Hello,

We are an integrator, fitting out a vegetable grower who plants pak choi on raised beds. He can no longer find planting crews. We need a self-propelled, tracked seedling transplanting robot that plants six rows at once with one attendant aboard. We expect to take 20 a year.

His site fixes these:
- Rows 150 mm apart; spacing along the row settable from 120 to 200 mm.
- Beds 140 ± 10 mm high, 0.9 m wide on top and 1.1 m at the foot. Furrow centres are 1.38 m apart, and furrows are 280 mm wide.
- Trays of 540 x 280 x 40.5 mm with 12 x 6 cells at 42 mm pitch, each cell 38 mm square at the top and 20 mm at the foot. Leaves stand up to 80 mm above the plug.

It should plant 2,500 seedlings an hour, in holes up to 60 mm deep, in tilled soil with a penetration resistance up to 0.1 MPa. Soil must be firmed on both sides of each plant. Empty trays must come back to the attendant, not land in the field.

The attendant weighs up to 900 N, and we want at least ten full trays aboard at 30 N each. The soil is wet clay, so mean ground pressure must stay under 30 kPa, loaded. It must climb and turn on 10% headlands and travel at 1.2 km/h or more.

To pass his tunnel doors it may be at most 2.5 m long, 1.8 m wide and 2.0 m high, in any working position. Empty mass is at most 700 kg. There is no mains in the field: on-board supply is 230 V, 3 kW, the class his workshop services. Expect rain and mud. Emergency stops to ISO 13850 must be in reach from the seat and from the ground.

We understand that you cut, form, machine, weld, mould, print and coat in house or nearby, with foundries and the usual drive, pneumatics and controls suppliers to call on.

Regards

## Design

**What the field asks**

At 700 kg, with attendant and ten trays, the machine weighs 700 x 9.81 + 900 + 300 = 8.1 kN. At 2,500 plants an hour, six plants may take 8.6 s. Heights below are from the furrow floor.

**1. Pick six plugs at tray pitch, then spread them**

One claw would make six return trips of 2 x 500 mm. At 0.5 m/s that is 12 s, too slow. Six claws set at the row pitch would span 750 mm, but a row of cells spans only 11 x 42 = 462 mm. So six claws stand 84 mm apart, over every second cell, and the head shifts 21 mm each way to take a row in two picks.

The rearmost full row is picked first, so the head never crosses standing plants. Stainless needles lean 10 degrees, close to the cell wall's 12.8, and a comb strips the plugs off them.

**2. Carry the plugs in moving tubes**

Fixed chutes from 84 to 150 mm pitch would shift the outer plugs 165 mm sideways in 533 mm of drop. They would rub down a wall 17 degrees off upright and arrive late. Instead, six upright tubes slide on one rail. Lazy tongs with 80 mm half-links keep their pitch even, and one 40 mm cylinder closes them from 150 to 84.8 mm. The outer tubes then stand 2 mm off their claws, which the 78 mm collars take up.

The tubes are 57.15 x 1 mm. Their 55.15 mm bore passes a 38 mm square plug, 53.7 mm across its corners. A gate holds each plug until its tube is over its cup.

**3. Push the duckbills in with a screw**

An air cylinder stops only at its ends, but bed height varies and depth must be set. A servo with a 10 mm lead ball screw stops anywhere, and an ultrasonic sensor reads the bed.
- Need: at 60 mm depth a duckbill is 46 mm across. π x 23.2² x 0.1 MPa = 169 N, or 1,010 N for six.
- Motor: 2π x 2.4 N m x 0.9 / 0.010 m = 1,357 N.
- Rails: 1,010 N acts 123 mm from the screw. With blocks 96 mm apart on two rails, each block carries 1,010 x 123 / 96 / 2 = 650 N.

The tips travel from 245 down to 45 mm. The tracks stand still meanwhile, so the tips don't drag, and plant spacing is just a number in the control.

**4. Open three duckbills with two cylinders**

A cylinder over each duckbill would block the plug's path. The 53 mm between the cups' ears takes a 52 mm cylinder body of 40 bore. Two such cylinders turn a pair of rockers that carry three duckbills. A 10 mm stroke turns each rocker about 14 degrees and parts the tips by about 82 mm.

Two cylinders at 500 N on 40 mm levers leave 2 x 500 x 40 / 141 / 6 = 47 N a jaw, 30 mm above the tip. At 60 mm depth, 0.1 MPa on a jaw's buried 1,840 mm² asks 184 N, so cylinders and levers must give four times the moment.

**5. Firm the soil from between the rows**

Seven sprung arms carry twelve slanted nylon wheels, one each side of every plant. Lowered and free, the rims would reach down to about 101 mm. The lowest bed's top is at 130 mm, so the springs press on every bed. A self-locking worm gear motor folds them up for transport.

**6. Tracks that fit the furrow**

- Pressure: two belts 180 mm wide with 950 mm on the ground give 8,100 / (2 x 0.18 x 0.95) = 24 kPa.
- Pull: assume 15% rolling drag. With 10% slope, that is 2,025 N, or 1,013 N a track. Turning at a friction of 0.6 adds 0.6 x 8,100 x 0.95 / 4 / 1.376 = 839 N. The gear motors give 180 N m / 0.086 m = 2,093 N each, against 1,852 N.
- Speed: 50 rpm x 0.54 m a turn = 1.6 km/h.
- Axles: half the machine on one wheel bends its 25 mm axle by 4,050 N x 0.100 m = 405 N m, or 264 MPa. Mild steel would yield, so they are hardened and tempered 42CrMo4, without a shoulder to notch them.
- Knees: the wheels' middle hangs 126 mm outside that of the track beam. Knees under two cross beams take that moment.

**7. Deck, attendant and trays**

The deck is welded S235 tube. The attendant faces rearward, towards the conveyor. Two 50.8 x 3 mm spines carry his seat 421 mm ahead of the last track bolts: 900 x 421 / 2 / 8,630 mm³ = 22 MPa from his weight alone.

Twelve side shelves hold a tray each. Their 146 mm pitch leaves 125 mm clear for tray and leaves, 120.5 mm together.

On the conveyor, 21 teeth of 6 mm pitch make 126 mm a turn, so a third of a turn feeds one row. An emptied tray tips off the rear onto a belt that carries it forward under the conveyor, with 24 mm to spare beneath the cross bars.

**8. Power, air and cables**

A 3 kW petrol generator feeds the servos, the compressor and a charger. Driving peaks come from a 48 V battery.

Cables cross the deck under a footboard raised 90 mm and enter the cabinets through sealed membranes. The head's lines run in a drag chain, and the planter's hang in a loop. The stops drop three contactors and the air; spring brakes and the head's rod lock then shut.

**How it is made, at 20 a year**

- Frames: tube sawn, drilled in jigs, welded and powder coated. Walls too thin to tap get rivet nuts after coating. The top beams have 4.76 mm walls, so the rail screws can be tapped straight in.
- Lift mast: welded from 38.1 mm bar and plate. Both rail seats are then milled in one set-up, because welding would pull them out of line.
- Track wheels: turned hub, laser-cut discs and sawn rims, welded. Bearing seats are bored afterwards.
- Sprockets: laser-cut 19 mm S355 on turned hubs with broached keyways.
- Duckbill jaws: 1.52 mm stainless, laser-cut, pressed to half cones and trimmed; 240 a year.
- Cups and collars: 120 of each a year don't pay for a mould. Cups are printed in PETG; collars are sintered in PA12.
- Press wheels: turned from cast nylon rod.
- Head plates: laser-cut aluminium, to keep the moving mass low.
- Cabinets, shelves and covers: laser-cut and folded sheet.
- Bought: belts, gear motors, servos, rails, ball screw, cylinders, grippers, valves, chains, generator, compressor, battery, controls and seat.

**Order of assembly and service**

1. Weld the deck, with the machined mast.
2. Bolt on the track frames; fit drives, idlers and wheels; lay the belts on and tension them.
3. Fit lift rails, screw and motor, then the planter, built on the bench.
4. Set battery, air tank and generator on the deck, and the pump on the tank.
5. Bolt on the upper frame; slide in the spreader; add the tubes.
6. Fit the return belt, conveyor, gantry and head.
7. Add press wheels, seat post, footboard, cabinets, racks and seat.
8. Wire, pipe, and test the stops.

For a belt change, the idler fork slides 45 mm forward. A road wheel then comes off with one screw.

**Check against the brief**

- Rows: met; 150 mm. Spacing: the tracks step by encoder, which doesn't see slip in wet clay, so it is to be tested.
- Rate: to be tested. Main moves at rated speed take 2.0 + 0.5 + 1.3 + 0.3 = 4.1 s. About 3 s for gripping, spreading, falling and settling would give some 3,000 an hour.
- Depth: met; 85 mm in reach on the lowest bed.
- Soil push: met, 1,357 N against 1,010 N. Opening at 60 mm depth: missed, 47 N a jaw against 184 N; in wet clay: to be tested.
- Leaves: missed under the raised duckbills, which stand 95 mm over the highest bed, but 78 mm once the 17 mm lugs sink in; jaws 20 mm shorter would clear the leaves and still reach 65 mm deep. Missed too behind them in the two middle rows: the middle press arm is a hoop round its gear motor, and the springs under its legs hang only about 60 mm over that bed, so they brush 80 mm leaves. The gear motor must move to one end of the press shaft, so that a straight arm between the rows replaces the hoop; the shaft, then driven from one side and without its middle bearing, is to be recalculated for twist and bending. The lowered claw bodies stop 61 mm over the plugs and bend taller leaves: needles, comb and head height must gain 20 mm. Leaf damage in claws and tubes: to be tested.
- Firming and tray return: to be tested.
- Attendant and trays: met; 900 N puts 22 MPa on spines that yield at 235, and twelve trays have shelves.
- Ground pressure: met; 24 kPa at the mass limit.
- Furrows: met; the belts run 48 mm from the bed's foot and, with the lugs sunk, the idlers' clamp screws 12 mm from its side. Steering that closely is to be tested.
- Slope and turning: met on the assumed drag and friction. Speed: met, 1.6 km/h.
- Size: met; at most 2.21 m long, as the press wheels swing down (1.93 m folded), 1.62 m wide, 1.77 m high, or about 1.85 m with full trays on top.
- Mass: estimated at 550 kg; to be weighed.
- Supply: 230 V, 3 kW as asked. Compressor 750, charger 960, 24 V supply 360 and servos 1,150 W add up to 3.2 kW, before losses, if all run flat out. The servos work in short bursts, but compressor starts are to be tested. To stay under 3 kW, the tank's pressure switch also works a relay that holds the charger off while the compressor runs. That leaves 750 + 360 + 1,150 = 2,260 W, or 960 + 360 + 1,150 = 2,470 W while the battery charges; charging then takes longer.
- Rain and mud: to be tested.
- Stops: met in reach, at the seat and from the ground on both sides. With a box on the right alone, the left would have only the radio's stop and no fixed button, so a third box sits there, opposite the right one. The boxes behind the red buttons are yellow, as ISO 13850 asks. Stopping is to be tested.

Two more faults stay open. The track idler has no recoil spring, so a stone caught in the belt loads the fork directly; it needs a spring at the tension bolt, or a fork and axle worked out for that load. The conveyor also stands 440 mm above the seat's mounting, a high reach for loading trays all day; seat and footboard must be raised.

**Open points**

The model that follows doesn't have these yet:
- Holding up its release: the end-driven press shaft, stronger duckbill openers, shorter jaws, longer needles and comb, the higher head, the idler's spring or stronger fork, and the higher seat and footboard.

design.py (build123d, millimetres) builds the pieces and their assembly, and ends with product, the parts list, where each made piece names the folder of its shop programs. Part 1 of 6:

FILE: design.py
"""Tracked six-row seedling transplanter. x: to the machine's right, y: forward, z: up; y = 0 is the rear face of the portal."""
import functools
import math
from collections import defaultdict
from contextlib import contextmanager

from build123d import *


# ---- Stock and finishes
TUBE, WALL = 38.1, 3  # frame tube
HALF = TUBE / 2
T15, T19, T30, T48, T64, T95, T127, T159, T190 = 1.52, 1.9, 3.04, 4.76, 6.35, 9.53, 12.7, 15.88, 19.05  # sheet and plate
STEEL, STRONG_STEEL, STAINLESS = "mild steel S235", "structural steel S355", "stainless steel 304"
ALUMINIUM, SHEET_ALUMINIUM = "aluminium 6061-T6", "aluminium 5052-H32"
BLACK, WHITE, PALE, GREY, ZINC, BRIGHT = "#17191c paint", "#ecedea paint", "#d9dad2 paint", "#6c777c paint", "zinc steel", "aluminium"
PITCH = {2.5: 0.45, 3: 0.5, 4: 0.7, 5: 0.8, 6: 1, 8: 1.25, 10: 1.5}  # ISO metric coarse
CLEAR = {2.5: 2.9, 3: 3.4, 4: 4.5, 5: 5.5, 6: 6.6, 8: 9, 10: 11}  # ISO 273 medium
RIVET_NUT = {4: (6, 4, 12, 14), 5: (7, 4.5, 14, 16.5), 6: (9, 5, 17, 20), 8: (11, 5, 19, 22), 10: (13, 6, 22, 26)}  # hole, start and end of the thread, length
KEY_SEAT = {4: (2.5, 1.8), 5: (3, 2.3), 6: (3.5, 2.8)}  # DIN 6885 square keys: depth in the shaft and in the hub
X, Y, Z = Vector(1, 0, 0), Vector(0, 1, 0), Vector(0, 0, 1)
PLAN, SIDE, REAR = Plane.XY, Plane.YZ, Plane.XZ  # sketches in (x, y) rise along +z, in (y, z) along +x, in (x, z) along -y
SIDES, LEAD_IN = (-1, 1), 1
CUT, KEEP = Mode.SUBTRACT, Mode.INTERSECT

# ---- Deck
DECK_Z, DECK_X, DECK_FRONT = 357, 585, 1750
CROSS_H = 76.2
MID_Y, REAR_CROSS_Y, GENERATOR_CROSS_Y, POST_Y = 301, 571, 950, 1139  # cross beams
FLOOR_CROSS_Y = (1360, 1560)
SPINE, SPINE_X = 50.8, 350
DECK_UNDER = DECK_Z - CROSS_H
POST_X, PORTAL_X, FOOT_BOLT = 461, 316, 32
GENERATOR_FOOT_X, COMPRESSOR_FOOT_X, BATTERY_FOOT_X, BATTERY_BOLT_Y = 285, (-385, -200), 265, 45
CABINET_BOLT_X, SEAT_BOLT_X, FLOOR_BOLT_X = (335, 535), 45, 250
BATTERY_Y = (GENERATOR_CROSS_Y + POST_Y) / 2
DRAIN_D, DRAIN_X = 8, 250  # in the beams that are open to the tracks' screws
TREAD_X, TREAD_Y, TREAD_BOLT_X, TREAD_SPACER = (400, 281), (1122, 1580), (90, 265), 90  # the rider's footboard, over the cables: half widths behind and between the cabinets
EARTH_X, EARTH_Z = 320, 410  # earthing screws on the post cross beam and the front posts
MAST_X, MAST_TOP, BRIDGE_Z = 130, 770, 654
RAIL_SEAT, SKIM = 1.5, 0.5  # milled off the mast and the lift plate after welding
LIFT_RAIL_Z, LIFT_RAIL_L, RAIL_PITCH = 380, 390, 60
LIFT_RAIL_HOLES = [15 + RAIL_PITCH * k for k in range(7)]
SUPPORT_BOLTS, SERVO_BOLTS = 35.4, 63.6  # FK15 and FF15 on a 50 circle; 80 mm servo flange on a 90 circle
PRESS_Y, PRESS_LUG_X, PILLOW_H, PILLOW_BOLTS = -55, 566, 22, 63
PRESS_Z = DECK_Z - TUBE - T95 - PILLOW_H
WORM_W, WORM_BOLTS = 64, 46  # worm gearbox: width, and the square of its four tapped holes
BED_SENSOR_X, EDGE_SENSOR_X, SENSOR_BOLT, LIFT_SWITCH_X, LIFT_SWITCH_BOLT_Y, LIFT_SWITCH_GAP = 150, 500, 24, 99, (-22, -6), 2

# ---- Tracks
TRACK_X, TRACK_W, TRACK_BAND, TRACK_LUG, TRACK_PITCH = 688, 180, 20, 17, 60
WHEEL_D, WHEEL_W, RIM_W, RIM_WALL, WHEEL_HUB_D, WHEEL_BORE, DISH = 139.7, 140, 28, 4, 60.325, 45, 10
WHEEL_Z = TRACK_LUG + TRACK_BAND + WHEEL_D / 2
WHEEL_Y = [565 + 180 * k for k in range(5)]
IDLER_Y, SPROCKET_Y, SPROCKET_Z, SPROCKET_R, SPROCKET_TEETH = 335, 1218, 355, 76, 9
TRACK_WHEELS = [(SPROCKET_Y, SPROCKET_Z, SPROCKET_R), (IDLER_Y, WHEEL_Z, WHEEL_D / 2), (WHEEL_Y[-1], WHEEL_Z, WHEEL_D / 2)]
BEAM, BEAM_X, BEAM_Y = 50.8, 562.4, (365, 1320)  # track beam
BEAM_OUT = BEAM_X + BEAM / 2
UPRIGHT_Y, TRACK_BOLT_Y = (REAR_CROSS_Y, 790, POST_Y), (REAR_CROSS_Y, GENERATOR_CROSS_Y, POST_Y)
KNEE_BOLT_X, KNEE = 425, (87, 100)  # knees under two cross beams take the moment of the overhung wheels
AXLE_D, AXLE_FIT, BEARING_D, BEARING_W = 25, 0.015, 52, 15  # 6205-2RS; the inner rings slide on, and the outer ones, which turn, are pressed in
BEARING_SPAN, END_FLOAT = WHEEL_W - 2 * DISH, 0.25
FORK_IN, FORK_H, FORK_TIP, FORK_WEB, FORK_WEB_Y = 159, 70, 26, (31.75, 50.8), 428
SLEEVE, SLEEVE_WALL, SLEEVE_Y, SLEEVE_BOLT_Y = 63.5, 5.9, (305, 497), (425, 475)  # the fork slides on the track beam: 45 forward to lay the track on, 20 back to take it up
KEEPER_BOLT, KEEPER_Y = 22, 8
TENSION_BOLT_L = 90
GEARBOX_D, GEARBOX_BOLTS, GEARBOX_PILOT, GEARBOX_NECK, DRIVE_SHAFT_D, DRIVE_KEY = 115, 68, 80, 62, 32, 10
HUB_L, HUB_D, HUB_SPIGOT_D, KEYWAY_TOP = 60, 62, 56, DRIVE_SHAFT_D / 2 + 3.3  # sprocket hub with its DIN 6885 keyway

# ---- Planter
ROWS, ROW_PITCH, ROW_Y = 6, 150, 178
ROW_X = [(k - (ROWS - 1) / 2) * ROW_PITCH for k in range(ROWS)]
CAGE, CAGE_X, CAGE_HALF, CAGE_LOW, CAGE_TOP = 31.75, 490, 83, 400, 585  # the planter's tube frame
CAGE_Y = CAGE_HALF - CAGE / 2
LIFT_STROKE, SCREW_LEAD = 200, 10
LIFT_RAIL_Y, LIFT_BLOCK_Z = MID_Y - HALF + RAIL_SEAT, (626, 722)
LIFT_PLATE_TOP, LIFT_EAR_X = MAST_TOP + 2, LIFT_SWITCH_X - 14  # with the planter up, the plate's ear covers the lift switch's face
NUT_Z, NUT_BRACKET_BOLT = 615, 12  # underside of the nut bracket
UPPER_BUFFER_X, LOWER_BUFFER_X, NUT_WING_X = 45, 62, 84  # buffers on the nut bracket's wings meet the mast's bridge and foot, just past the stroke's ends
NUT_CIRCLE, NUT_BOLT_ANGLES = 47, (-45, 0, 45, 135, 180, 225)  # DIN 69051 flange
CUP_Z, CUP_TOP, CUP_D, CUP_MOUTH, CUP_BOLT, CUP_SPIGOT = CAGE_LOW + CAGE + T48, 625, 76, 110, 44, 58
ROCKER, ROCKER_Y, ROCKER_Z, ROCKER_L = 15.875, 40, 416, 400  # the bars that carry the jaws
BANK_X, OPENER_X = ROW_X[4], (ROW_PITCH, 2 * ROW_PITCH)  # three duckbills to a bank, and a cylinder in each gap between them
OPENER_STROKE, OPENER_PIN_Z, OPENER_BOLTS, BANK_BOLT = 10, 404, 40, 22
JAW_TOP_R, JAW_KNEE_R, JAW_TIP_R, JAW_L, JAW_POINT = 34, 21, 3, 160, 40  # a cone that holds the plug, and a blunter one that closes to a point
JAW_GAP, JAW_BOLT, JAW_NOTCH, JAW_NOTCH_Z = 0.3, 29, (4, 22), -70
JAW_Z = ROCKER_Z - ROCKER / 2 - T30
HGR15, HGR20, MGN12 = (15, 15, 4, 7.5, 5.3), (20, 17.5, 5, 9.5, 8.5), (12, 8, 3, 6, 4.5)  # rails: width, height, screw, counterbore and its depth
HGH15, HGH20, MGN12H = (34, 61.4, 28, 26, 26, 4, 5), (44, 77.5, 30, 32, 36, 5, 6), (27, 45.4, 13, 20, 20, 3, 3.5)  # blocks: width, length, height, holes across and along, screw, depth
LIFT_PLATE_Y = LIFT_RAIL_Y - HGH20[2]

# ---- Generator, compressor, battery
GENERATOR_X, GENERATOR_Y, GENERATOR_Z = 440, (585, 935), (366, 882)
TANK_X, TANK_Y, TANK_Z, TANK_D = (-492, -110), 436, 452, 226
TANK_DRAIN_X, TANK_DRAIN_L = -420, 28  # the drain cock under the tank
PUMP_X, PUMP_Z, PUMP_FOOT_Z, PUMP_BOLTS, PRESSURE_SWITCH_X = -275, 665, 597, (70, 132), -158
BATTERY, BATTERY_FOOT, BATTERY_Z = (500, 140, 240), 5, DECK_Z + T19
HOOD, BATTERY_POLE_X, BATTERY_POLE_Y, BATTERY_LEAD_Z, GROMMET_HOLE = (510, 148, 290), 190, (-30, 10), 272, 14  # over the battery and its poles

# ---- Upper frame
PORTAL_TOP, FRONT_PORTAL_Y, SIDE_BAR_TOP, LOW_BAR_TOP = 1562, 1010, 1166, 1000
LOW_CROSS_Y, HIGH_CROSS_Y = 470, (720, 1075)
FOOT_Z = DECK_Z + T64
TOP_BEAM_TOP = PORTAL_TOP - TUBE
GANTRY_RAIL_Y, GANTRY_RAIL_L = 140, 640
GANTRY_RAIL_HOLES = [20 + RAIL_PITCH * k for k in range(11)]
BUFFER_Y = (GANTRY_RAIL_Y - 10, GANTRY_RAIL_Y + GANTRY_RAIL_L + 20)  # the brackets' faces; their buffers meet the carriage's edge and keep the blocks on their rails
BUFFER_H, BUFFER_BRACKET, BUFFER_BOLT_Y = HGH15[2] + T95 / 2, (36, 42, 43), (18, 34)  # the buffers' axis over the beam; their bracket's width, foot and height, and its screws
BUFFER_BOLTS = [y + end * back for end, y in zip(SIDES, BUFFER_Y) for back in BUFFER_BOLT_Y]
CHAIN_X, BRACKET_BOLT_X = -75, (-38, -12)  # the head's drive chain and its brackets
SPREADER_Z, SPREADER_BOLT_Z = 1059, 24
RACK_BOLT_Z = (1030, 1100)
RETURN_X, SPREAD_Y, SPREAD_BOLT_X = 305, 404, 24
VALVE_Y, FILTER_Y, STOP_Y, DEVICE_BOLT = 800, 400, 560, 40  # on the right lower bar, with a stop box on the left one too
PANEL_X, GUN_Z = -375, 960
CONSOLE_X, RECEIVER_X, ANTENNA_L, ANTENNA_LEAN = 375, -555, 165, 11
FEED_IN = 271.5  # inner faces of the conveyor's side plates, which guide the 540 tray

# ---- Spreader
GATHERED_PITCH = 84
SPREADER_X, SPREADER_H, SPREADER_D, LIP, END_COVER = 613, 114.3, 31.75, 22.225, 133
SPREADER_FACE = MID_Y - HALF - SPREADER_D
SPREAD_RAIL_L = 880
SPREAD_RAIL_HOLES = [20 + RAIL_PITCH * k for k in range(15)]
COVER_BOLT_X = (508, 592)
SLIDER_Y, SADDLE_W, SADDLE_H, SADDLE_BOLT = SPREADER_FACE - HGH15[2], 82, 76, 34
LINK, LINK_W, LINK_Y, LINK_Z = 80, 15, 255, LOW_BAR_TOP - T95  # lazy tongs under the beam
LINK_RISE = math.sqrt(LINK ** 2 - (ROW_PITCH / 2) ** 2)
SPREAD_STROKE = 40
DROP_D, DROP_WALL, DROP_TOP, DROP_CUT_Z, DROP_MITRE = 57.15, 1, 1242, 709, 60
COLLAR_TOP, COLLAR_H, COLLAR_D = 1271, 40, 78
GATE_HINGE, GATE_PIN, GATE_STROKE, GATE_SHELF_Z = (-38, 62), (-58, 55), 15, 96  # (y, z) from the middle of the tube's cut
GATE_LEVER_X, GATE_SHOULDER = 7, 6

# ---- Tray feed and tray return
CHAIN_04B, CHAIN_06B = (6, 5, 7.4, 2.6), (9.525, 8.2, 13.5, 5.2)  # ISO 606: pitch, height, width over the pins, width of the teeth
TRAY, TRAY_CELLS, CELL_PITCH, CELL_TOP, CELL_FOOT = (540, 280, 40.5), (12, 6), 42, 38, 20  # 72 cells, two picks of six a row; the 128-cell tray has the same outside
CELL_CORNER = 2
FEED_Y, FEED_Z, FEED_CHAIN_X, FEED_TEETH, FEED_HUB = (652, 769, 1177), 1200, 252, 21, 16  # shafts and sprockets; whole numbers of half links lie between them
FEED_LINKS, FEED_TAKE_UP = round(2 * (FEED_Y[2] - FEED_Y[0]) / CHAIN_04B[0]) + FEED_TEETH, 6  # the rear bearings slide so far each way
FEED_R = FEED_TEETH * CHAIN_04B[0] / (2 * math.pi)  # a third of a turn feeds one row of cells
FEED_PLATE_Y, FEED_PLATE_TOP, FEED_SKIRT = (345, 1330), 1253, (520, 1075)
FEED_OUT, FEED_SHAFT_D, FEED_BEARING_BOLTS = FEED_IN + T64, 12.7, 48
STRIP_X, STRIP_Y, STRIP_TIE_Y = 2.5 * CELL_PITCH, (FEED_Y[0] - 4, 1155), (690, 980)  # the tray slides on two strips
TRAY_Y, TRAY_Z, TIE_D = FEED_Y[0] + 5 + CELL_PITCH, FEED_Z + 11.1, 12.7  # the rods push the cells, which lag 5 behind them
PICK_Y = TRAY_Y - CELL_PITCH / 2  # the last row that lies on the chain
TRAY_GUIDE_Y, GUIDE_BOLT_Y = (682, 775), (694, 758)  # two guides hold the rim down at the pick; once its tail has left them, the empty tray tips off the chain onto the return belt
GUIDE_W, GUIDE_FLARE, GUIDE_FLARE_ANGLE = 24, 25, 20
COMB_Y, COMB_TOP, COMB_X, COMB_BOLT_Z, COMB_LEAN = 815, 1412, (84, 246), (1185, 1230), 25
EYE_Y, EYE_Z, EYE_SLOT = 548, 1239, (387, 613)  # tray sensor
RETURN_Y, RETURN_ROLLER_Y, RETURN_Z, ROLLER_D, RETURN_BELT_W = (350, 1195), (385, 1165), LOW_BAR_TOP + 36, 50, 540
RETURN_RAIL, ROLLER_SHAFT_D, ROLLER_TRAVEL = (20, 60), 12, (-6, 16)  # the rear roller is drawn back in slots

# ---- Gantry and picking head
HEAD_LIFT, HEAD_SHIFT = 80, CELL_PITCH / 2
CLAW_X = [(k - (ROWS - 1) / 2) * GATHERED_PITCH for k in range(ROWS)]
CARRIAGE_X, CARRIAGE_Y, CARRIAGE_Z, CARRIAGE_BLOCK_Y = 338, (232, 352), TOP_BEAM_TOP + HGH15[2], 305
CARRIAGE_TOP = CARRIAGE_Z + T95
GUIDE_X, GUIDE_Y, GUIDE_D, GUIDE_L, BUSH_BOLTS = 215, 275, 16, 175, 26.9
HEAD_X, HEAD_TOP, HEAD_H, HEAD_Y = 240, 1520, 80, 255  # the perforated plate; HEAD_Y is its front face
HEAD_WINDOW_X, HEAD_WINDOW_Z, HEAD_WINDOW_D, HEAD_BOLT_X = (57, 107, 157), 1491, 30, (187, 222)
HEAD_BLOCK_X, HEAD_BLOCK_H, HEAD_BLOCK_BOLT_Z = sum(HEAD_BOLT_X) / 2, 31.75, 1482  # corner blocks in front of the plate
HEAD_PAD, HEAD_PAD_Z, HEAD_PAD_BOLTS, HEAD_NOTCH = (80, 37), 1485, (46, 15), (16, 9)
LIFT_CYLINDER_X, LIFT_CYLINDER_BOLTS = 25, 26
SHIFT_RAIL_Z, SHIFT_RAIL_L, SHIFT_BLOCK_X = 1456, 320, 84
SHIFT_RAIL_HOLES = [10 + 25 * k for k in range(13)]
SHIFT_LUG_X, SHIFT_BODY_X, SHIFT_Y, SHIFT_Z = 30, (60, 180), 288, HEAD_TOP - T127 - 12
GRIPPER_Z, GRIPPER_W, GRIPPER_D, GRIPPER_H, GRIPPER_BOLT = 1393, 30.6, 23.6, 44.6, (12, 30)  # 16 bore angular gripper
NEEDLE_L, NEEDLE_LEAN, NEEDLE_X, NEEDLE_BOLT_Z, CLAW_OPENING = 100, 10, 9, (-11, -18), 3.3  # open, the needles just enter a cell
CLAW_PLATE_Y = HEAD_Y + MGN12H[2]
CLAW_Y = CLAW_PLATE_Y - GRIPPER_D / 2
STRIPPER_STROKE, STRIPPER_Z, STRIPPER_FOOT_Z = 40, 1402, 1335  # a comb pushes the plugs off the needles; its flange and its feet
STRIPPER_BODY, STRIPPER_BOLT_X, STRIPPER_BOLT_Z, STRIPPER_HEAD_BOLT = (42, 16, 85), 16.5, 1440, 15  # its cylinder
STEM_GAP, TINE_W = 18, 10
HEAD_TRAVEL = (ROW_Y - CLAW_Y, 425)
CHAIN_FRONT, CHAIN_Z, CHAIN_TEETH, CHAIN_LINKS, CHAIN_HUB = 955, 1622, 20, 204, 17
CHAIN_Y, CHAIN_R, CHAIN_H = (CHAIN_FRONT - (CHAIN_LINKS - CHAIN_TEETH) * CHAIN_06B[0] / 2, CHAIN_FRONT), CHAIN_TEETH * CHAIN_06B[0] / (2 * math.pi), CHAIN_06B[1]
BRACKET_X, COVER_X, COVER_TOP, COVER_H, COVER_Y = -57, (-122, -26), 1697, 38, (8, 1075)
COVER_BOLT_Y = (30, 95, 940, 1010)
GEARHEAD_BOLTS, CLAMP_Y, CLAMP_BOLT, CLAMP_W = 36.8, 322, 12, 38
DRAG_X, DRAG_Y, DRAG_R, DRAG_H, DRAG_END = (350, 390), 272, 64, 22, (420, 810)  # bend's middle and outer radius; moving and fixed end
DRAG_TRAY_Y, DRAG_FLOOR = (220, 830), 2

# ---- Press wheels; in an arm's own frame z runs up the arm, from the shaft
PRESS_SHAFT_D, ARM_D, ARM_LEAN, ARM_L, PRESS_SWING, ARM_GIVE = 15.875, 15.875, 9, 309, 110, 12
ARM_WALL = 2.5
ARM_X, HOOP_X, HOOP_TOP, HOOP_R = [ROW_PITCH * k for k in (1, 2, 3)], 77, 235, 40
ARM_Y, ARM_PIVOT_Z, ARM_TAIL = (PRESS_SHAFT_D + ARM_D) / 2, -22, -34
CLEVIS, CLEVIS_Y, CLEVIS_Z = (22.225, 63.5, 2.5), 7.5, (-34, 24)
SPRING_Y, SPRING_D, SPRING_TOP, HOOP_SPRING_TOP = (-24, -6.5), 20, 215, 180  # at its foot and its top: it slants, for a longer lever
ARM_SPRINGS = {"Arm spring": (2.4, 133, SPRING_TOP, 17), "Outer spring": (1.9, 113, SPRING_TOP, 8), "Hoop spring": (1.8, 93, HOOP_SPRING_TOP, 8)}  # wire, free length, post, initial tension; they pull, for 20 to 25 N on a pair of wheels
ARM_HUB, HUB_HALF, WHEEL_SLANT, SLANT_CLOCK = 22.225, 20, 20, -40  # lowered, the wheels of a row close up below and behind the plant
PRESS_KEY, PRESS_KEY_X, PRESS_KEY_L = 5, 22, 32
PRESS_WHEEL_D, PRESS_WHEEL_W, PRESS_WHEEL_EDGE, PRESS_BOSS_D, PRESS_AXLE_D, PRESS_AXLE_L = 115, 21, 8, 30, 10, 25
PRESS_BORE, PRESS_WHEEL_L = PRESS_AXLE_D + 0.3, PRESS_AXLE_L - 1

# ---- Cabinets, racks and seat
CABINET, CABINET_X, CABINET_Y, FLOOR_Z = (300, 250, 575), sum(CABINET_BOLT_X) / 2, FLOOR_CROSS_Y[0] - 25, DECK_Z + T30
CABINET_FEET = [(x - CABINET_X, y - CABINET_Y) for x in CABINET_BOLT_X for y in FLOOR_CROSS_Y]
CABINET_TOP, DOOR_RIM, DOOR_FOAM, DOOR_GAP = FLOOR_Z + CABINET[2], 25, 3, 2  # spacers keep the gap, which squeezes the foam by a third
DOOR_BOLTS = [(x, 0, z) for x in (-137, 137) for z in (-274.5, 0, 274.5)]
INLET_Z, FLOOR_STUD_Y, PLATE_STUD_Z, DOOR_STUD_Z, STUD_L = -150, 90, 28, -252, 16  # the door's air inlet, and the earthing studs
VENT_Y, VENT_Z, VENT, VENT_HOLE, VENT_BOLTS = 125, 510, 105, 76, 90
ENTRY_Y, ENTRY_Z, ENTRY = 150, 62, (150, 44)  # cable entry in the inner wall
SWITCH_Y, SWITCH_Z, SWITCH_BODY, SWITCH_BOLTS = 126, 270, (64, 58), 78  # the main switch, in the right cabinet's inner wall
PANEL, PANEL_Y = (244, 505), 6  # mounting plate
# devices on the mounting plates: (x, z) of their middles
CONTROL_DEVICES = [("PLC", -38, 440), ("Safety relay", 85, 440), ("Power supply", -82, 285), ("Servo drive", -5, 285), ("Servo drive", 70, 285), ("Stepper driver", -100, 115), ("Press driver", -55, 115), ("Control contactor", -9, 115)]
POWER_DEVICES = [("Breaker", -92, 440), ("Contactor", -38, 440), ("Contactor", 12, 440), ("Fuse holder", 78, 440), ("Charger", 0, 305), ("Track driver", -60, 140), ("Track driver", 60, 140), ("Charger relay", -111, 333)]
DEVICE_SIZE = {"PLC": (150, 90, 80), "Safety relay": (45, 90, 110), "Power supply": (65, 125, 115), "Servo drive": (55, 160, 150), "Stepper driver": (35, 110, 76), "Press driver": (35, 110, 60), "Control contactor": (45, 60, 60),
               "Breaker": (54, 85, 70), "Contactor": (45, 80, 95), "Fuse holder": (72, 85, 65), "Charger": (200, 100, 70), "Track driver": (105, 150, 50), "Charger relay": (18, 75, 65)}
BOARD, BOARD_AT, BOARD_BOLTS, BOARD_SPACER = (100, 70, 1.6), (68, 115), (90, 60), 10  # valve board
BOARD_SUPPLY, BOARD_INPUTS, BOARD_OUTPUTS, TERMINAL_H = (28, -28), (-22, -28), (22, 28), 10  # its terminals: first poles and height
RACK, RACK_ARM, RACK_Y, RACK_TOP, RACK_FOOT_BOLT = 25.4, 19.05, (POST_Y, 1520), 1772, 26
RACK_X = POST_X + HALF + RACK / 2
SHELF_Z, SHELF_X, SHELF_Y, SHELF_LIP = [990 + 146 * k for k in range(6)], (517, 801), (1015, 1565), 10
RACK_ARM_END = SHELF_X[1] - 20
CROSS_SHELF_Z, CROSS_SHELF_Y, CROSS_SHELF_H, CROSS_SHELF_BOLT = (1590, 1732), (1156, 1446), 40, 100
SEAT_Z, SEAT_BOLTS = 770, 120
SEAT_FOOT_BOLTS = [(x, y - FLOOR_CROSS_Y[1]) for x in (-SEAT_BOLT_X, SEAT_BOLT_X) for y in FLOOR_CROSS_Y]

# ---- Cables and air lines
LANE_Y, LANE_PITCH, LANE_Z = CABINET_Y + ENTRY_Y - 53, 10.5, (FLOOR_Z + ENTRY_Z - 9, FLOOR_Z + ENTRY_Z + 9)  # two layers through the cable entries
CONTROL_LEADS, LOW_CONTROL_LEADS = dict(enumerate((6, 4, 8, 6, 6, 9, 6, 8, 10, 4, 4, 7))), dict(enumerate((4, 5, 4, 6, 4)))  # lane: diameter
POWER_LEADS, LINK_LEADS, CAN_LEAD = dict(enumerate((10, 10, 9, 9, 10, 8))), {6: 7, 7: 7, 8: 9, 9: 7}, {5: 5}
EARTH_LEAD = {10: 3}
RISER_X, TRUNK_X, TRUNK_Z, UNDER_BAR_Z = 430, 512, DECK_Z + 6, LOW_BAR_TOP - TUBE - 17  # up the front posts, and along the deck's right edge
COIL_AT, COIL_R, COIL_PITCH, COIL_TURNS = (-506, 312, 645), 19, 18, 10  # the blow gun's hose
JACKET, EARTH, AIR_BLUE = "black rubber", "#8fb52c plastic", "#2a8fe0 plastic"


# ======== Features
PIECES, MAKERS, FEATURES, feature_log = {}, {}, {}, []


def piece(name, **words):
    """Lists a piece, and keeps the stock, holes and threads that its function draws, for the shop."""
    def register(make):
        PIECES[name] = words

        @functools.cache
        @functools.wraps(make)
        def build():
            feature_log.clear()
            part = make()
            FEATURES[name] = list(feature_log)
            threads = [{"male": f["kind"] == "stud", "d": f["d"], "pitch": f["pitch"], "from": f["at"], "to": f["at"] + f["way"] * f["depth"]} for f in feature_log if f["kind"] in ("tap", "stud")]
            if threads and "bought" in words:
                words["threads"] = threads
            return part
        build.title, MAKERS[name] = name, build
        return build
    return register


def made(name, material, finish, **words):
    return piece(name, folder=name.lower().replace(" ", "_"), material=material, finish=finish, **words)


def bought(name, sold_as, finish, grams, **words):
    return piece(name, bought=sold_as, finish=finish, grams=grams, **words)


def seat(at, way, across=None):
    """A place whose z points along way."""
    way = Vector(way).normalized()
    return Location(Plane(at, across or (Y if abs(way.X) > 0.99 else X - way * way.X), way))


def both(half):
    return -half, half


def polar(radius, degrees):
    return radius * math.cos(math.radians(degrees)), radius * math.sin(math.radians(degrees))


def pattern(a, b, z=0):
    """Four points, a by b."""
    return [(u, v, z) for u in both(a / 2) for v in both(b / 2)]


def slab(x, y, z, mode=Mode.ADD):
    with Locations((min(x), min(y), min(z))):
        Box(abs(x[1] - x[0]), abs(y[1] - y[0]), abs(z[1] - z[0]), align=Align.MIN, mode=mode)


def rod(d, points, way, length, mode=Mode.ADD):
    with Locations(*[seat(at, way) for at in (points if isinstance(points, list) else [points])]):
        Cylinder(d / 2, length, align=(Align.CENTER, Align.CENTER, Align.MIN), mode=mode)


def outline(points):
    """A closed sketch; a third number rounds that corner."""
    with BuildSketch(mode=Mode.PRIVATE) as sketch:
        Polygon(*[p[:2] for p in points], align=None)
        for u, v, radius in (p for p in points if len(p) > 2 and p[2]):
            fillet(sketch.vertices().sort_by_distance((u, v, 0))[0], radius)
    return sketch.sketch


def oblong(u, v, radius=0):
    return [(u[0], v[0], radius), (u[1], v[0], radius), (u[1], v[1], radius), (u[0], v[1], radius)]


def prism(plane, points, depth, mode=Mode.ADD):
    extrude(plane * outline(points), depth, dir=plane.z_dir, mode=mode)


def slots(plane, centres, length, width, depth, angle=0):
    with BuildSketch(plane, mode=Mode.PRIVATE) as sketch:
        with Locations(*centres):
            SlotOverall(length, width, rotation=angle)
    extrude(sketch.sketch, depth, dir=plane.z_dir, mode=CUT)


def turned(points, plane=REAR, mode=Mode.ADD):
    """Revolves (radius, height) points about the sketch's upright axis."""
    revolve(plane * outline(points), Axis(plane.origin, plane.y_dir), mode=mode)


def sheet_stock(thickness, plane=PLAN, **fold):
    feature_log.append({"kind": "sheet", "thickness": thickness, "plane": plane, **fold})


def plate(plane, points, thickness):
    """A flat blank."""
    sheet_stock(thickness, plane)
    prism(plane, points, thickness)


def folded(plane, line, thickness, width, radius=None):
    """Bent sheet: line is one face's corners, and the metal lies to its left."""
    radius, corners = radius or thickness, [Vector(*p) for p in line]
    runs = [(b - a).normalized() for a, b in zip(corners, corners[1:])]
    near, far = [], []
    for corner, before, after in zip(corners, runs[:1] + runs, runs + runs[-1:]):
        turn, back = before.cross(after).Z, corner + Z.cross(before + after) * (thickness / (1 + before.dot(after)))
        radii = (0, 0) if abs(turn) < 1e-6 else (radius + thickness, radius) if turn > 0 else (radius, radius + thickness)
        near.append((corner.X, corner.Y, radii[0]))
        far.append((back.X, back.Y, radii[1]))
    sheet_stock(thickness, plane, corners=corners, radius=radius)
    prism(plane, near + far[::-1], width)


def bar(axis, ends, section, start=(0, 0), end=(0, 0)):
    """Stock along an axis; w lies along the next axis, h along the one after. start, end: (mitre, bevel) of the saw cuts."""
    feature_log.append({"kind": "bar", "axis": axis, "ends": ends, "section": section, "start": start, "end": end})
    plane = {"X": Plane.YZ, "Y": Plane((0, 0, 0), Z, Y), "Z": Plane.XY}[axis]
    kind, spare = section["type"], 60 * any((*start, *end))
    with BuildSketch(plane.offset(ends[0] - spare), mode=Mode.PRIVATE) as sketch:
        if kind in ("round", "tube"):
            Circle(section["d"] / 2)
        elif kind == "polygon":
            Polygon(*section["outline"], align=None)
        elif kind == "rect":
            Rectangle(section["w"], section["h"])
        else:
            RectangleRounded(section["w"], section["h"], section["r"])
            RectangleRounded(section["w"] - 2 * section["wall"], section["h"] - 2 * section["wall"], section["r"] - section["wall"], mode=CUT)
        if kind == "tube":
            Circle(section["d"] / 2 - section["wall"], mode=CUT)
    extrude(sketch.sketch, ends[1] - ends[0] + 2 * spare, dir=plane.z_dir)
    for at, (mitre, bevel), keep in ((ends[0], start, Keep.TOP), (ends[1], end, Keep.BOTTOM)) if spare else ():
        normal = plane.z_dir - plane.x_dir * math.tan(math.radians(mitre)) - plane.y_dir * math.tan(math.radians(bevel))
        split(bisect_by=Plane(plane.z_dir * at, z_dir=normal), keep=keep)


def shaft(axis, ends, d, stock=None):
    """Round bar with a lead-in at each end; stock: the bar that it is ground from."""
    feature_log.append({"kind": "bar", "axis": axis, "ends": ends, "section": round_bar(stock or d), "start": (0, 0), "end": (0, 0)})
    (start, end), r = ends, d / 2
    turned([(0, start), (r - LEAD_IN, start), (r, start + LEAD_IN), (r, end - LEAD_IN), (r - LEAD_IN, end), (0, end)], {"X": Plane((0, 0, 0), Y, -Z), "Z": REAR}[axis])


def box(w=TUBE, h=None, wall=WALL):
    return {"type": "box", "w": w, "h": h or w, "wall": wall, "r": wall + 1}


def flat(w, h):
    return {"type": "rect", "w": w, "h": h}


def round_bar(d, wall=None):
    return {"type": "tube", "d": d, "wall": wall} if wall else {"type": "round", "d": d}


def drill(d, points, way, depth, kind="drill", **words):
    feature_log.extend({"kind": kind, "d": d, "at": Vector(at), "way": Vector(way).normalized(), "depth": depth, **words} for at in points)
    rod(d, list(points), way, depth, CUT)


def clear(size, points, way, depth):
    drill(CLEAR[size], points, way, depth)


def one_wall(size, points, way, depth, wall=WALL):
    """A screw's head passes the near wall of a tube and bears on the far one, so that it can't crush the tube."""
    drill(CAP_HEAD[size][0] + 1, points, way, wall)
    clear(size, [Vector(at) + way * (depth - wall) for at in points], way, wall)


def nut_holes(size, points, way, wall=WALL):
    """A wall that is too thin to tap takes rivet nuts."""
    drill(RIVET_NUT[size][0], points, way, wall, nut=size)


def ream(d, points, way, depth):
    drill(d, points, way, depth, "ream")


def tap(d, points, way, depth, blind=False):
    """A thread at its major diameter; under a blind one the core hole runs on for three pitches."""
    drill(d, points, way, depth, "tap", pitch=PITCH[d], blind=blind)
    if blind:
        rod(round(d - PITCH[d], 1), list(points), way, depth + 3 * PITCH[d], CUT)


def stud(d, at, way, length, pitch=None):
    feature_log.append({"kind": "stud", "d": d, "at": Vector(at), "way": Vector(way), "depth": length, "pitch": pitch or PITCH[d]})
    rod(d, at, way, length)


def key_shape(size, shaft_d, at, length, mode=Mode.ADD, plane=PLAN):
    """A round-ended key, or its seat, in the +y side of a shaft along the plane's z; at: its middle."""
    floor = Plane(plane.from_local_coords((0, shaft_d / 2 - KEY_SEAT[size][0], at)), plane.z_dir, plane.y_dir)
    with BuildSketch(floor, mode=Mode.PRIVATE) as sketch:
        SlotOverall(length, size)
    extrude(sketch.sketch, size, dir=floor.z_dir, mode=mode)


def keyway(size, bore, z, side=1):
    """In a hub about z."""
    slab(both(size / 2), (0, side * (bore / 2 + KEY_SEAT[size][1])), z, CUT)


def belt_line(wheels, grow=0):
    """The line round wheels (u, v, radius), which are listed anticlockwise; it starts where it meets the first."""
    normals = []
    for (u, v, r), (u2, v2, r2) in zip(wheels, wheels[1:] + wheels[:1]):
        run = Vector(u2 - u, v2 - v)
        lean = (r - r2) / run.length
        normals.append(run.normalized() * lean + run.normalized().cross(Z) * math.sqrt(1 - lean * lean))
    edges = []
    for k, (u, v, r) in enumerate(wheels):
        centre, onto, off, (u2, v2, r2) = Vector(u, v), normals[k - 1], normals[k], wheels[(k + 1) % len(wheels)]
        edges.append(Edge.make_tangent_arc(centre + onto * (r + grow), Z.cross(onto), centre + off * (r + grow)))
        edges.append(Edge.make_line(centre + off * (r + grow), Vector(u2, v2) + off * (r2 + grow)))
    return edges


def stations(edges, count, phase=0):
    """Evenly spaced places along a belt line in (y, z), with y along it and z outward."""
    places, total = [], sum(e.length for e in edges)
    for k in range(count):
        s, run = (k + phase) * total / count, list(edges)
        while s > run[0].length:
            s -= run.pop(0).length
        at, outward = run[0].position_at(s / run[0].length), run[0].tangent_at(s / run[0].length).cross(Z)
        places.append(Location(Plane((0, at.X, at.Y), X, (0, outward.X, outward.Y))))
    return places


def band(wheels, inner, outer, x):
    """A closed belt or chain between x[0] and x[1]."""
    face = Face(Wire(belt_line(wheels, outer)), [Wire(belt_line(wheels, inner))])
    extrude(SIDE.offset(x[0]) * face, x[1] - x[0], dir=X)


# ======== Standard fasteners
CAP_HEAD = {2.5: (4.5, 2), 3: (5.5, 2.5), 4: (7, 3), 5: (8.5, 4), 6: (10, 5), 8: (13, 6), 10: (16, 8)}  # ISO 4762: head, key
LOCK_NUT = {5: (8, 4.7, 6.2), 6: (10, 5.2, 7), 8: (13, 6.8, 9.2)}  # ISO 7040: flats, hexagon, height
WASHER = {4: (4.3, 9, 0.8), 5: (5.3, 10, 1)}  # ISO 7089: bore, outside, thickness


def hexagon(flats, z, height, mode=Mode.ADD):
    prism(PLAN.offset(z), [polar(flats / math.sqrt(3), 60 * k) for k in range(6)], height, mode)


@functools.cache
def make_cap_screw(d, length):
    head, key = CAP_HEAD[d]
    lead = min(0.12 * d, 0.6)
    with BuildPart() as p:
        turned([(0, -length), (d / 2 - lead, -length), (d / 2, lead - length), (d / 2, 0), (head / 2, 0), (head / 2, 0.9 * d), (0.45 * head, d), (0, d)])
        hexagon(key, 0.45 * d, d, CUT)
    return p.part


@functools.cache
def make_set_screw(d, length):
    with BuildPart() as p:
        turned([(0, -length), (0.38 * d, -length), (d / 2, 0.12 * d - length), (d / 2, 0), (0, 0)])
        hexagon(d / 2, -0.39 * length, length, CUT)
    return p.part


@functools.cache
def make_lock_nut(d):
    flats, hexagon_h, height = LOCK_NUT[d]
    with BuildPart() as p:
        hexagon(flats, 0, hexagon_h)
        rod(0.9 * flats, (0, 0, 0), Z, height)
        rod(d, (0, 0, 0), Z, height, CUT)
    return p.part


@functools.cache
def make_washer(d):
    bore, outside, thickness = WASHER[d]
    with BuildPart() as p:
        turned(oblong((bore / 2, outside / 2), (0, thickness)))
    return p.part


RIVET_NUT_KIND = "closed steel rivet nut M{}, knurled, with a flush head"


def rivet_nut(d):
    hole, plain, end, length = RIVET_NUT[d]
    with BuildPart() as p:
        turned([(0, -length), (hole / 2 - 0.5, -length), (hole / 2, 0.5 - length), (hole / 2, 0), (d / 2 + 0.15, 0), (d / 2 + 0.15, -plain), (0, -plain)])
        tap(d, [(0, 0, -plain)], -Z, end - plain)
    return p.part


@bought("Rivet nut M4", RIVET_NUT_KIND.format(4), ZINC, 1.8)
def make_rivet_nut_m4():
    return rivet_nut(4)


@bought("Rivet nut M5", RIVET_NUT_KIND.format(5), ZINC, 2.7)
def make_rivet_nut_m5():
    return rivet_nut(5)


@bought("Rivet nut M6", RIVET_NUT_KIND.format(6), ZINC, 6)
def make_rivet_nut_m6():
    return rivet_nut(6)


@bought("Rivet nut M8", RIVET_NUT_KIND.format(8), ZINC, 9)
def make_rivet_nut_m8():
    return rivet_nut(8)


@bought("Rivet nut M10", RIVET_NUT_KIND.format(10), ZINC, 13)
def make_rivet_nut_m10():
    return rivet_nut(10)


def shoulder_screw(d, length, thread, thread_length, head, head_h):
    """The origin is under the head."""
    with BuildPart() as p:
        turned([(0, -length), (d / 2, -length), (d / 2, 0), (head / 2, 0), (head / 2, head_h - 0.5), (head / 2 - 0.5, head_h), (0, head_h)])
        stud(thread, (0, 0, -length), -Z, thread_length)
        hexagon(d / 2, head_h / 2, head_h, CUT)
    return p.part


CAP_LID = 2


def tube_cap(section):
    w, h, wall = section["w"] / 2, section["h"] / 2, section["wall"]
    with BuildPart() as p:
        prism(PLAN, oblong(both(w), both(h), section["r"]), CAP_LID)
        prism(PLAN.offset(-8), oblong(both(w - wall), both(h - wall), section["r"] - wall), 8)
    return p.part


@bought("Tube cap", "ribbed plastic plug for 38 x 38 x 3 tube", "black plastic", 8, material="HDPE")
def make_tube_cap():
    return tube_cap(box())


# ======== Deck
def cross_beam(half, nuts_on_top, tracks=False, knees=False):
    """nuts_on_top: x by thread; tracks: it rests on the track frames; knees: and on their knees."""
    with BuildPart() as p:
        bar("X", both(half), box(TUBE, CROSS_H))
        if tracks:
            one_wall(10, [(x, 0, CROSS_H / 2) for x in both(BEAM_X)], -Z, CROSS_H)
            drill(DRAIN_D, [(x, 0, -CROSS_H / 2) for x in both(DRAIN_X)], Z, WALL)
        if knees:
            nut_holes(10, [(x, 0, -CROSS_H / 2) for x in both(KNEE_BOLT_X)], Z)
        for size, places in nuts_on_top.items():
            nut_holes(size, [(x, 0, CROSS_H / 2) for x in places], -Z)
    return p.part


POST_BOLT_HOLES = [x + dx for x in both(POST_X) for dx in both(FOOT_BOLT)]
CABINET_BOLTS = [s * x for s in SIDES for x in CABINET_BOLT_X]
TREAD_BOLTS = [s * x for s in SIDES for x in TREAD_BOLT_X]


@made("Mid cross beam", STEEL, BLACK)
def make_mid_cross_beam():
    return cross_beam(DECK_X - TUBE, {8: POST_BOLT_HOLES, 6: COMPRESSOR_FOOT_X})


@made("Rear cross beam", STEEL, BLACK)
def make_rear_cross_beam():
    return cross_beam(DECK_X, {8: both(GENERATOR_FOOT_X), 6: COMPRESSOR_FOOT_X}, tracks=True, knees=True)


@made("Generator cross beam", STEEL, BLACK)
def make_generator_cross_beam():
    return cross_beam(DECK_X, {8: both(GENERATOR_FOOT_X)}, tracks=True)


@made("Post cross beam", STEEL, BLACK)
def make_post_cross_beam():
    return cross_beam(DECK_X, {8: POST_BOLT_HOLES, 6: TREAD_BOLTS, 5: both(EARTH_X)}, tracks=True, knees=True)


@made("Floor cross beam", STEEL, BLACK)
def make_floor_cross_beam():
    return cross_beam(DECK_X, {8: both(SEAT_BOLT_X), 6: CABINET_BOLTS + TREAD_BOLTS})


@made("Spine", STEEL, BLACK)
def make_spine():
    with BuildPart() as p:
        bar("Y", (-HALF, FLOOR_CROSS_Y[1] - MID_Y + HALF), box(SPINE))
    return p.part


@made("Deck rear tube", STEEL, BLACK)
def make_deck_rear_tube():
    with BuildPart() as p:
        bar("X", both(DECK_X - HALF), box(), (45, 0), (-45, 0))
        nut_holes(8, [(x + dx, 0, HALF) for x in both(PORTAL_X) for dx in both(FOOT_BOLT)], -Z)
        nut_holes(4, [(BED_SENSOR_X + x, 0, -HALF) for x in both(SENSOR_BOLT)], Z)
    return p.part


@made("Deck front tube", STEEL, BLACK)
def make_deck_front_tube():
    with BuildPart() as p:
        bar("X", both(DECK_X - HALF), box(), (-45, 0), (45, 0))
        nut_holes(6, [(x, 0, HALF) for x in both(FLOOR_BOLT_X)], -Z)
        nut_holes(4, [(x + dx, 0, -HALF) for x in both(EDGE_SENSOR_X) for dx in both(SENSOR_BOLT)], Z)
    return p.part


def mitred_side(length):
    with BuildPart() as p:
        bar("Y", (0, length), box(), (0, -45))
        drill(4, [(-HALF, length / 2, 0)], X, WALL)  # vent
    return p.part


@made("Deck rear side", STEEL, BLACK)
def make_deck_rear_side():
    return mitred_side(REAR_CROSS_Y - TUBE)


@made("Deck front side", STEEL, BLACK)
def make_deck_front_side():
    return mitred_side(DECK_FRONT - FLOOR_CROSS_Y[1] - TUBE)


@made("Battery bearer", STEEL, BLACK)
def make_battery_bearer():
    with BuildPart() as p:
        bar("Y", both(POST_Y - HALF - BATTERY_Y), box())
        nut_holes(6, [(0, y, HALF) for y in both(BATTERY_BOLT_Y)], -Z)
    return p.part


@made("Mast post", STEEL, BLACK)
def make_mast_post():  # its rail lies against the shoulder of the milled seat
    foot = DECK_Z + T95
    with BuildPart() as p:
        bar("Z", (0, MAST_TOP - foot), flat(TUBE, TUBE))
        slab((-HALF, HGR20[0] / 2), (-HALF, RAIL_SEAT - HALF), (0, MAST_TOP - foot), CUT)
        tap(5, [(0, RAIL_SEAT - HALF, LIFT_RAIL_Z - foot + z) for z in LIFT_RAIL_HOLES], Y, 10, blind=True)
    return p.part


@made("Mast foot", STEEL, BLACK)
def make_mast_foot():  # carries the posts and the ball screw's floating support
    outer = MAST_X + HALF + 6
    with BuildPart() as p:
        plate(PLAN, [(-outer, -HALF), (-50, -HALF), (-32, -32), (32, -32), (50, -HALF), (outer, -HALF), (outer, 26), (50, 26), (32, 32), (-32, 32), (-50, 26), (-outer, 26)], T95)
        tap(5, pattern(SUPPORT_BOLTS, SUPPORT_BOLTS, T95), -Z, T95)
    return p.part


BRIDGE_BORE, BRIDGE_SLOT, MAST_TOP_BORE, MAST_SEAT_X = 40.05, 21, 70.05, 45


@made("Mast bridge", STEEL, BLACK)
def make_mast_bridge():  # seat of the fixed support; the screw enters by the slot
    inner, top = MAST_X - HALF, T159 - SKIM
    with BuildPart() as p:
        plate(PLAN, [(-inner, -HALF), (-40, -32), (40, -32), (inner, -HALF), (inner, HALF), (40, 34), (-40, 34), (-inner, HALF)], T159)
        slab(both(MAST_SEAT_X), both(40), (top, T159), CUT)
        rod(BRIDGE_BORE, (0, 0, 0), Z, T159, CUT)
        slab(both(BRIDGE_SLOT / 2), (-32, 0), (0, T159), CUT)
        tap(5, pattern(SUPPORT_BOLTS, SUPPORT_BOLTS, top), -Z, top)
    return p.part


@made("Mast top", STEEL, BLACK)
def make_mast_top():  # takes an 80 mm servo flange with its 70 pilot
    outer = MAST_X + HALF + 6
    with BuildPart() as p:
        plate(PLAN, [(-outer, -HALF), (-50, -45), (50, -45), (outer, -HALF), (outer, 26), (50, 45), (-50, 45), (-outer, 26)], T95)
        slab(both(MAST_SEAT_X), both(50), (T95 - SKIM, T95), CUT)
        rod(MAST_TOP_BORE, (0, 0, 0), Z, T95, CUT)
        tap(6, pattern(SERVO_BOLTS, SERVO_BOLTS, T95 - SKIM), -Z, T95 - SKIM)
        tap(3, [(LIFT_SWITCH_X, y, 0) for y in LIFT_SWITCH_BOLT_Y], Z, T95)
    return p.part


@made("Press shaft lug", STEEL, BLACK)
def make_press_shaft_lug():
    with BuildPart() as p:
        plate(PLAN, oblong(both(HALF), (-42, TUBE - PRESS_Y), 3), T95)
        tap(6, [(0, y, T95) for y in both(PILLOW_BOLTS / 2)], -Z, T95)
    return p.part


@made("Press drive lug", STEEL, BLACK)
def make_press_drive_lug():
    rear, under = -PRESS_Y, DECK_Z - TUBE - PRESS_Z
    with BuildPart() as p:
        plate(SIDE, [(-33, -33, 6), (36, -33), (rear + TUBE, under - 12), (rear + TUBE, under), (rear, under), (rear, under + TUBE - 6), (20, 33), (-33, 33, 6)], T64)
        rod(34, (0, 0, 0), X, T64, CUT)
        clear(6, [(0, y, z) for y, z, _ in pattern(WORM_BOLTS, WORM_BOLTS)], X, T64)
    return p.part


@made("Floor plate", SHEET_ALUMINIUM, BLACK)
def make_floor_plate():
    span, front = FLOOR_CROSS_Y[1] - FLOOR_CROSS_Y[0], DECK_FRONT - FLOOR_CROSS_Y[0]
    with BuildPart() as p:
        plate(PLAN, oblong(both(DECK_X), (-25, front), 4), T30)
        clear(6, [(x, y, 0) for x in CABINET_BOLTS + TREAD_BOLTS for y in (0, span)] + [(x, front - HALF, 0) for x in both(FLOOR_BOLT_X)], Z, T30)
        clear(8, [(x, y, 0) for x in both(SEAT_BOLT_X) for y in (0, span)], Z, T30)
    return p.part


TREAD_Z = FLOOR_Z + TREAD_SPACER
TREAD_FEET = [(x, y) for x in TREAD_BOLTS for y in (POST_Y, *FLOOR_CROSS_Y)]


@made("Footboard", SHEET_ALUMINIUM, BLACK)
def make_footboard():  # notched for the seat post
    (wide, narrow), (rear, front), notch = TREAD_X, TREAD_Y, SPINE / 2 + 4
    half = [(wide, rear, 10), (wide, CABINET_Y - 4, 10), (narrow, CABINET_Y - 4, 3), (narrow, front, 10), (notch, front, 4), (notch, FLOOR_CROSS_Y[1] - notch, 4)]
    with BuildPart() as p:
        plate(PLAN, [(x, y - POST_Y, r) for x, y, r in half + [(-x, y, r) for x, y, r in half[::-1]]], T64)
        drill(CLEAR[6], [(x, y - POST_Y, 0) for x, y in TREAD_FEET], Z, T64)
    return p.part

@bought("Footboard spacer", f"hexagon spacer M6 x {TREAD_SPACER}, 13 across flats, male and female", ZINC, 100)
def make_footboard_spacer():
    with BuildPart() as p:
        hexagon(13, 0, TREAD_SPACER)
        stud(6, (0, 0, 0), -Z, 16)
        tap(6, [(0, 0, TREAD_SPACER)], -Z, 15)
    return p.part


@made("Spacer washer", SHEET_ALUMINIUM, BRIGHT)
def make_spacer_washer():  # as thick as the floor plate
    with BuildPart() as p:
        sheet_stock(T30)
        rod(18, (0, 0, 0), Z, T30)
        clear(6, [(0, 0, 0)], Z, T30)
    return p.part


@bought("Hole plug", "snap-in plastic plug for a 17 hole in a 3 wall", "black plastic", 1, material="LDPE")
def make_hole_plug():
    r = (CAP_HEAD[10][0] + 1) / 2
    with BuildPart() as p:
        turned([(0, 1.2), (r + 2, 1.2), (r + 2, 0), (r, 0), (r, -WALL), (r + 0.4, -WALL), (r - 0.6, -WALL - 4), (r - 1.3, -WALL - 4), (r - 1.3, 0), (0, 0)])
    return p.part


@bought("Beam cap", "ribbed plastic plug for 38 x 76 x 3 tube", "black plastic", 15, material="HDPE")
def make_beam_cap():
    return tube_cap(box(TUBE, CROSS_H))


@bought("Spine cap", "ribbed plastic plug for 51 x 51 x 3 tube", "black plastic", 13, material="HDPE")
def make_spine_cap():
    return tube_cap(box(SPINE))


# ======== Tracks
@made("Track beam", STEEL, BLACK)
def make_track_beam():
    with BuildPart() as p:
        bar("Y", (0, BEAM_Y[1] - BEAM_Y[0]), box(BEAM, wall=T64))
        ream(AXLE_D, [(-BEAM / 2, y - BEAM_Y[0], 0) for y in WHEEL_Y], X, BEAM)
    return p.part


@made("Track beam end", STEEL, BLACK)
def make_track_beam_end():  # the tension bolt pushes on it
    with BuildPart() as p:
        plate(REAR, oblong(both(BEAM / 2 - 4), both(BEAM / 2 - 4), 4), T95)
    return p.part


@bought("Track beam cap", "ribbed plastic plug for 51 x 51 x 6 tube", "black plastic", 12, material="HDPE")
def make_track_beam_cap():
    return tube_cap(box(BEAM, wall=T64))


@made("Track upright", STEEL, BLACK)
def make_track_upright():
    with BuildPart() as p:
        bar("Z", (0, DECK_UNDER - T127 - WHEEL_Z - BEAM / 2), box(BEAM))
        drill(4, [(0, -BEAM / 2, 25)], Y, WALL)  # vent
    return p.part


@made("Track top bar", STEEL, BLACK)
def make_track_top_bar():
    with BuildPart() as p:
        bar("Y", (-BEAM / 2, POST_Y - REAR_CROSS_Y + BEAM / 2), flat(T127, BEAM))
        tap(10, [(0, y - REAR_CROSS_Y, T127 / 2) for y in TRACK_BOLT_Y], -Z, T127)
    return p.part


KNEE_REACH = BEAM_X - BEAM / 2 - KNEE_BOLT_X


@made("Knee bar", STEEL, BLACK)
def make_knee_bar():
    with BuildPart() as p:
        bar("X", (-KNEE_REACH - 20, 0), flat(BEAM, T127))
        clear(10, [(-KNEE_REACH, 0, T127 / 2)], -Z, T127)
    return p.part


@made("Knee gusset", STEEL, BLACK)
def make_knee_gusset():
    w, h = KNEE
    with BuildPart() as p:
        plate(REAR.offset(-T64 / 2), [(-10, 0), (-w, 0), (-w, -10), (-10, -h), (0, -h), (0, -10)], T64)
    return p.part


@made("Track motor plate", STEEL, BLACK)
def make_track_motor_plate():
    rear, foot, r = POST_Y + BEAM / 2 - SPROCKET_Y, WHEEL_Z + BEAM / 2 - SPROCKET_Z, GEARBOX_D / 2
    with BuildPart() as p:
        plate(SIDE, [(rear, foot), (95, foot), (r, r, 40), (rear, r, 30)], T159)
        rod(GEARBOX_PILOT + 0.3, (0, 0, 0), X, T159, CUT)
        clear(8, [(0, y, z) for y, z, _ in pattern(GEARBOX_BOLTS, GEARBOX_BOLTS)], X, T159)
    return p.part


FORK_X = BEAM_OUT + SLEEVE_WALL  # the fork's inner leg lies on the sleeve
FORK_OUT, AXLE_IN, BEARING_IN, BEARING_OUT = FORK_X + FORK_IN + 2 * T95, BEAM_X - BEAM / 2, TRACK_X - BEARING_SPAN / 2, TRACK_X + BEARING_SPAN / 2


def axle(length, tapped):
    """Without a shoulder, which would be a notch where it bends most."""
    with BuildPart() as p:
        shaft("Z", (0, length), AXLE_D - AXLE_FIT, 25.4)
        for z, way in ((length, -Z), (0, Z))[:tapped]:
            tap(10, [(0, 0, z)], way, 24, blind=True)
    return p.part


@made("Road axle", "alloy steel 42CrMo4", "blackened steel")
def make_road_axle():  # a little short, so that its outer screw clamps the rings and spacers to the beam
    return axle(BEARING_OUT - AXLE_IN - 0.5, 2)


@made("Idler axle", "alloy steel 42CrMo4", "blackened steel")
def make_idler_axle():  # tapped for a puller
    return axle(FORK_OUT - FORK_X - END_FLOAT, 1)


def axle_spacer(length):
    with BuildPart() as p:
        bar("Z", (0, length), round_bar(31.75, 3.2))
    return p.part


@made("Axle collar", STEEL, ZINC)
def make_axle_collar():
    return axle_spacer(BEARING_IN - BEAM_OUT)


@made("Bearing spacer", STEEL, ZINC)
def make_bearing_spacer():
    return axle_spacer(BEARING_SPAN - 2 * BEARING_W)


@made("Inner idler spacer", STEEL, ZINC)
def make_inner_idler_spacer():
    return axle_spacer(BEARING_IN - FORK_X - T95)


@made("Outer idler spacer", STEEL, ZINC)
def make_outer_idler_spacer():
    return axle_spacer(FORK_OUT - T95 - BEARING_OUT - END_FLOAT)


def end_washer(d, screw):
    with BuildPart() as p:
        sheet_stock(T48)
        rod(d, (0, 0, 0), Z, T48)
        clear(screw, [(0, 0, 0)], Z, T48)
    return p.part


@made("Axle washer", STEEL, ZINC)
def make_axle_washer():
    return end_washer(32, 10)


@made("Shaft washer", STEEL, ZINC)
def make_shaft_washer():
    return end_washer(44, 10)


WHEEL_GREY, FORK_GREY, BEARING_SEAT_D = "#666b68 paint", "#55585a paint", BEARING_D - 0.02


@made("Wheel hub", STEEL, WHEEL_GREY)
def make_wheel_hub():
    w, seat_r = BEARING_SPAN / 2, BEARING_SEAT_D / 2
    half = [(WHEEL_BORE / 2, w - BEARING_W), (seat_r, w - BEARING_W), (seat_r, w - LEAD_IN), (seat_r + LEAD_IN, w), (WHEEL_HUB_D / 2, w)]
    with BuildPart() as p:
        turned(half + [(radius, -z) for radius, z in half[::-1]])
    return p.part


@made("Wheel disc", STEEL, WHEEL_GREY)
def make_wheel_disc():
    with BuildPart() as p:
        sheet_stock(T48)
        rod(WHEEL_D - 2 * RIM_WALL - 0.2, (0, 0, 0), Z, T48)
        rod(WHEEL_HUB_D + 0.2, (0, 0, 0), Z, T48, CUT)
    return p.part


@made("Wheel rim", STEEL, WHEEL_GREY)
def make_wheel_rim():
    with BuildPart() as p:
        bar("Z", both(RIM_W / 2), round_bar(WHEEL_D, RIM_WALL))
    return p.part


@piece("Wheel bearing inner", bought="BEARING 6205")
def make_wheel_bearing_inner():
    with BuildPart() as p:
        turned(oblong((AXLE_D / 2, 16.8), (0, BEARING_W)))
    return p.part


@piece("Wheel bearing outer", bought="BEARING 6205")
def make_wheel_bearing_outer():
    with BuildPart() as p:
        turned([(16.85, 0.3), (22.5, 0.3), (22.5, 0), (BEARING_D / 2, 0), (BEARING_D / 2, BEARING_W), (22.5, BEARING_W), (22.5, BEARING_W - 0.3), (16.85, BEARING_W - 0.3)])
    return p.part


@made("Fork sleeve", STEEL, FORK_GREY)
def make_fork_sleeve():  # two screws clamp it to the track beam
    with BuildPart() as p:
        bar("Y", (0, SLEEVE_Y[1] - SLEEVE_Y[0]), box(SLEEVE, wall=SLEEVE_WALL))
        tap(10, [(-SLEEVE / 2, y - SLEEVE_Y[0], 0) for y in SLEEVE_BOLT_Y], X, SLEEVE_WALL)
        for s in SIDES:
            drill(DRAIN_D, [(0, 20, s * SLEEVE / 2)], Z * -s, SLEEVE_WALL)  # a drain, on whichever side it is fitted
    return p.part


@made("Fork end", STRONG_STEEL, FORK_GREY)
def make_fork_end():  # the tension bolt's nut
    with BuildPart() as p:
        plate(REAR, oblong(both(SLEEVE / 2 - 4), both(SLEEVE / 2 - 4), 4), T95)
        tap(10, [(0, 0, 0)], -Y, T95)
    return p.part


@made("Fork leg", STRONG_STEEL, FORK_GREY)
def make_fork_leg():
    front, h = FORK_WEB_Y + FORK_WEB[0] / 2 + 5 - IDLER_Y, FORK_H / 2
    with BuildPart() as p:
        plate(SIDE, [(-FORK_TIP, -15, 8), (0, -h, 15), (front, -h, 4), (front, h, 4), (0, h, 15), (-FORK_TIP, 15, 8)], T95)
        ream(AXLE_D, [(0, 0, 0)], X, T95)
        tap(6, [(0, KEEPER_Y, z) for z in both(KEEPER_BOLT)], X, T95)
    return p.part


@made("Fork web", STEEL, FORK_GREY)
def make_fork_web():
    with BuildPart() as p:
        bar("X", (0, FORK_IN), box(*FORK_WEB))
        drill(4, [(FORK_IN / 2, -FORK_WEB[0] / 2, 0)], Y, WALL)  # vent
    return p.part


@made("Axle keeper", STEEL, FORK_GREY)
def make_axle_keeper():
    with BuildPart() as p:
        plate(SIDE, oblong((KEEPER_Y - 14, KEEPER_Y + 14), both(KEEPER_BOLT + 9), 8), T30)
        clear(6, [(0, KEEPER_Y, z) for z in both(KEEPER_BOLT)], X, T30)
    return p.part


@piece("Tension bolt", bought=f"ISO4017 M10x{TENSION_BOLT_L}")
def make_tension_bolt():
    with BuildPart() as p:
        hexagon(16, 0, 6.4)
        rod(10, (0, 0, 0), -Z, TENSION_BOLT_L)
    return p.part


@piece("Tension nut", bought="ISO4032 M10")
def make_tension_nut():
    with BuildPart() as p:
        hexagon(16, 0, 8.4)
        rod(10, (0, 0, 0), Z, 8.4, CUT)
    return p.part


TRACK_DRIVE = "brushless planetary gear motor 48 V 1 kW 3000 rpm 60:1 with spring brake and encoder, its long output neck on taper roller bearings for 12 kN at the shaft's end, IP65"
SHAFT_TIP = TRACK_X + T190 / 2 - BEAM_OUT + T159  # from the gearbox's face
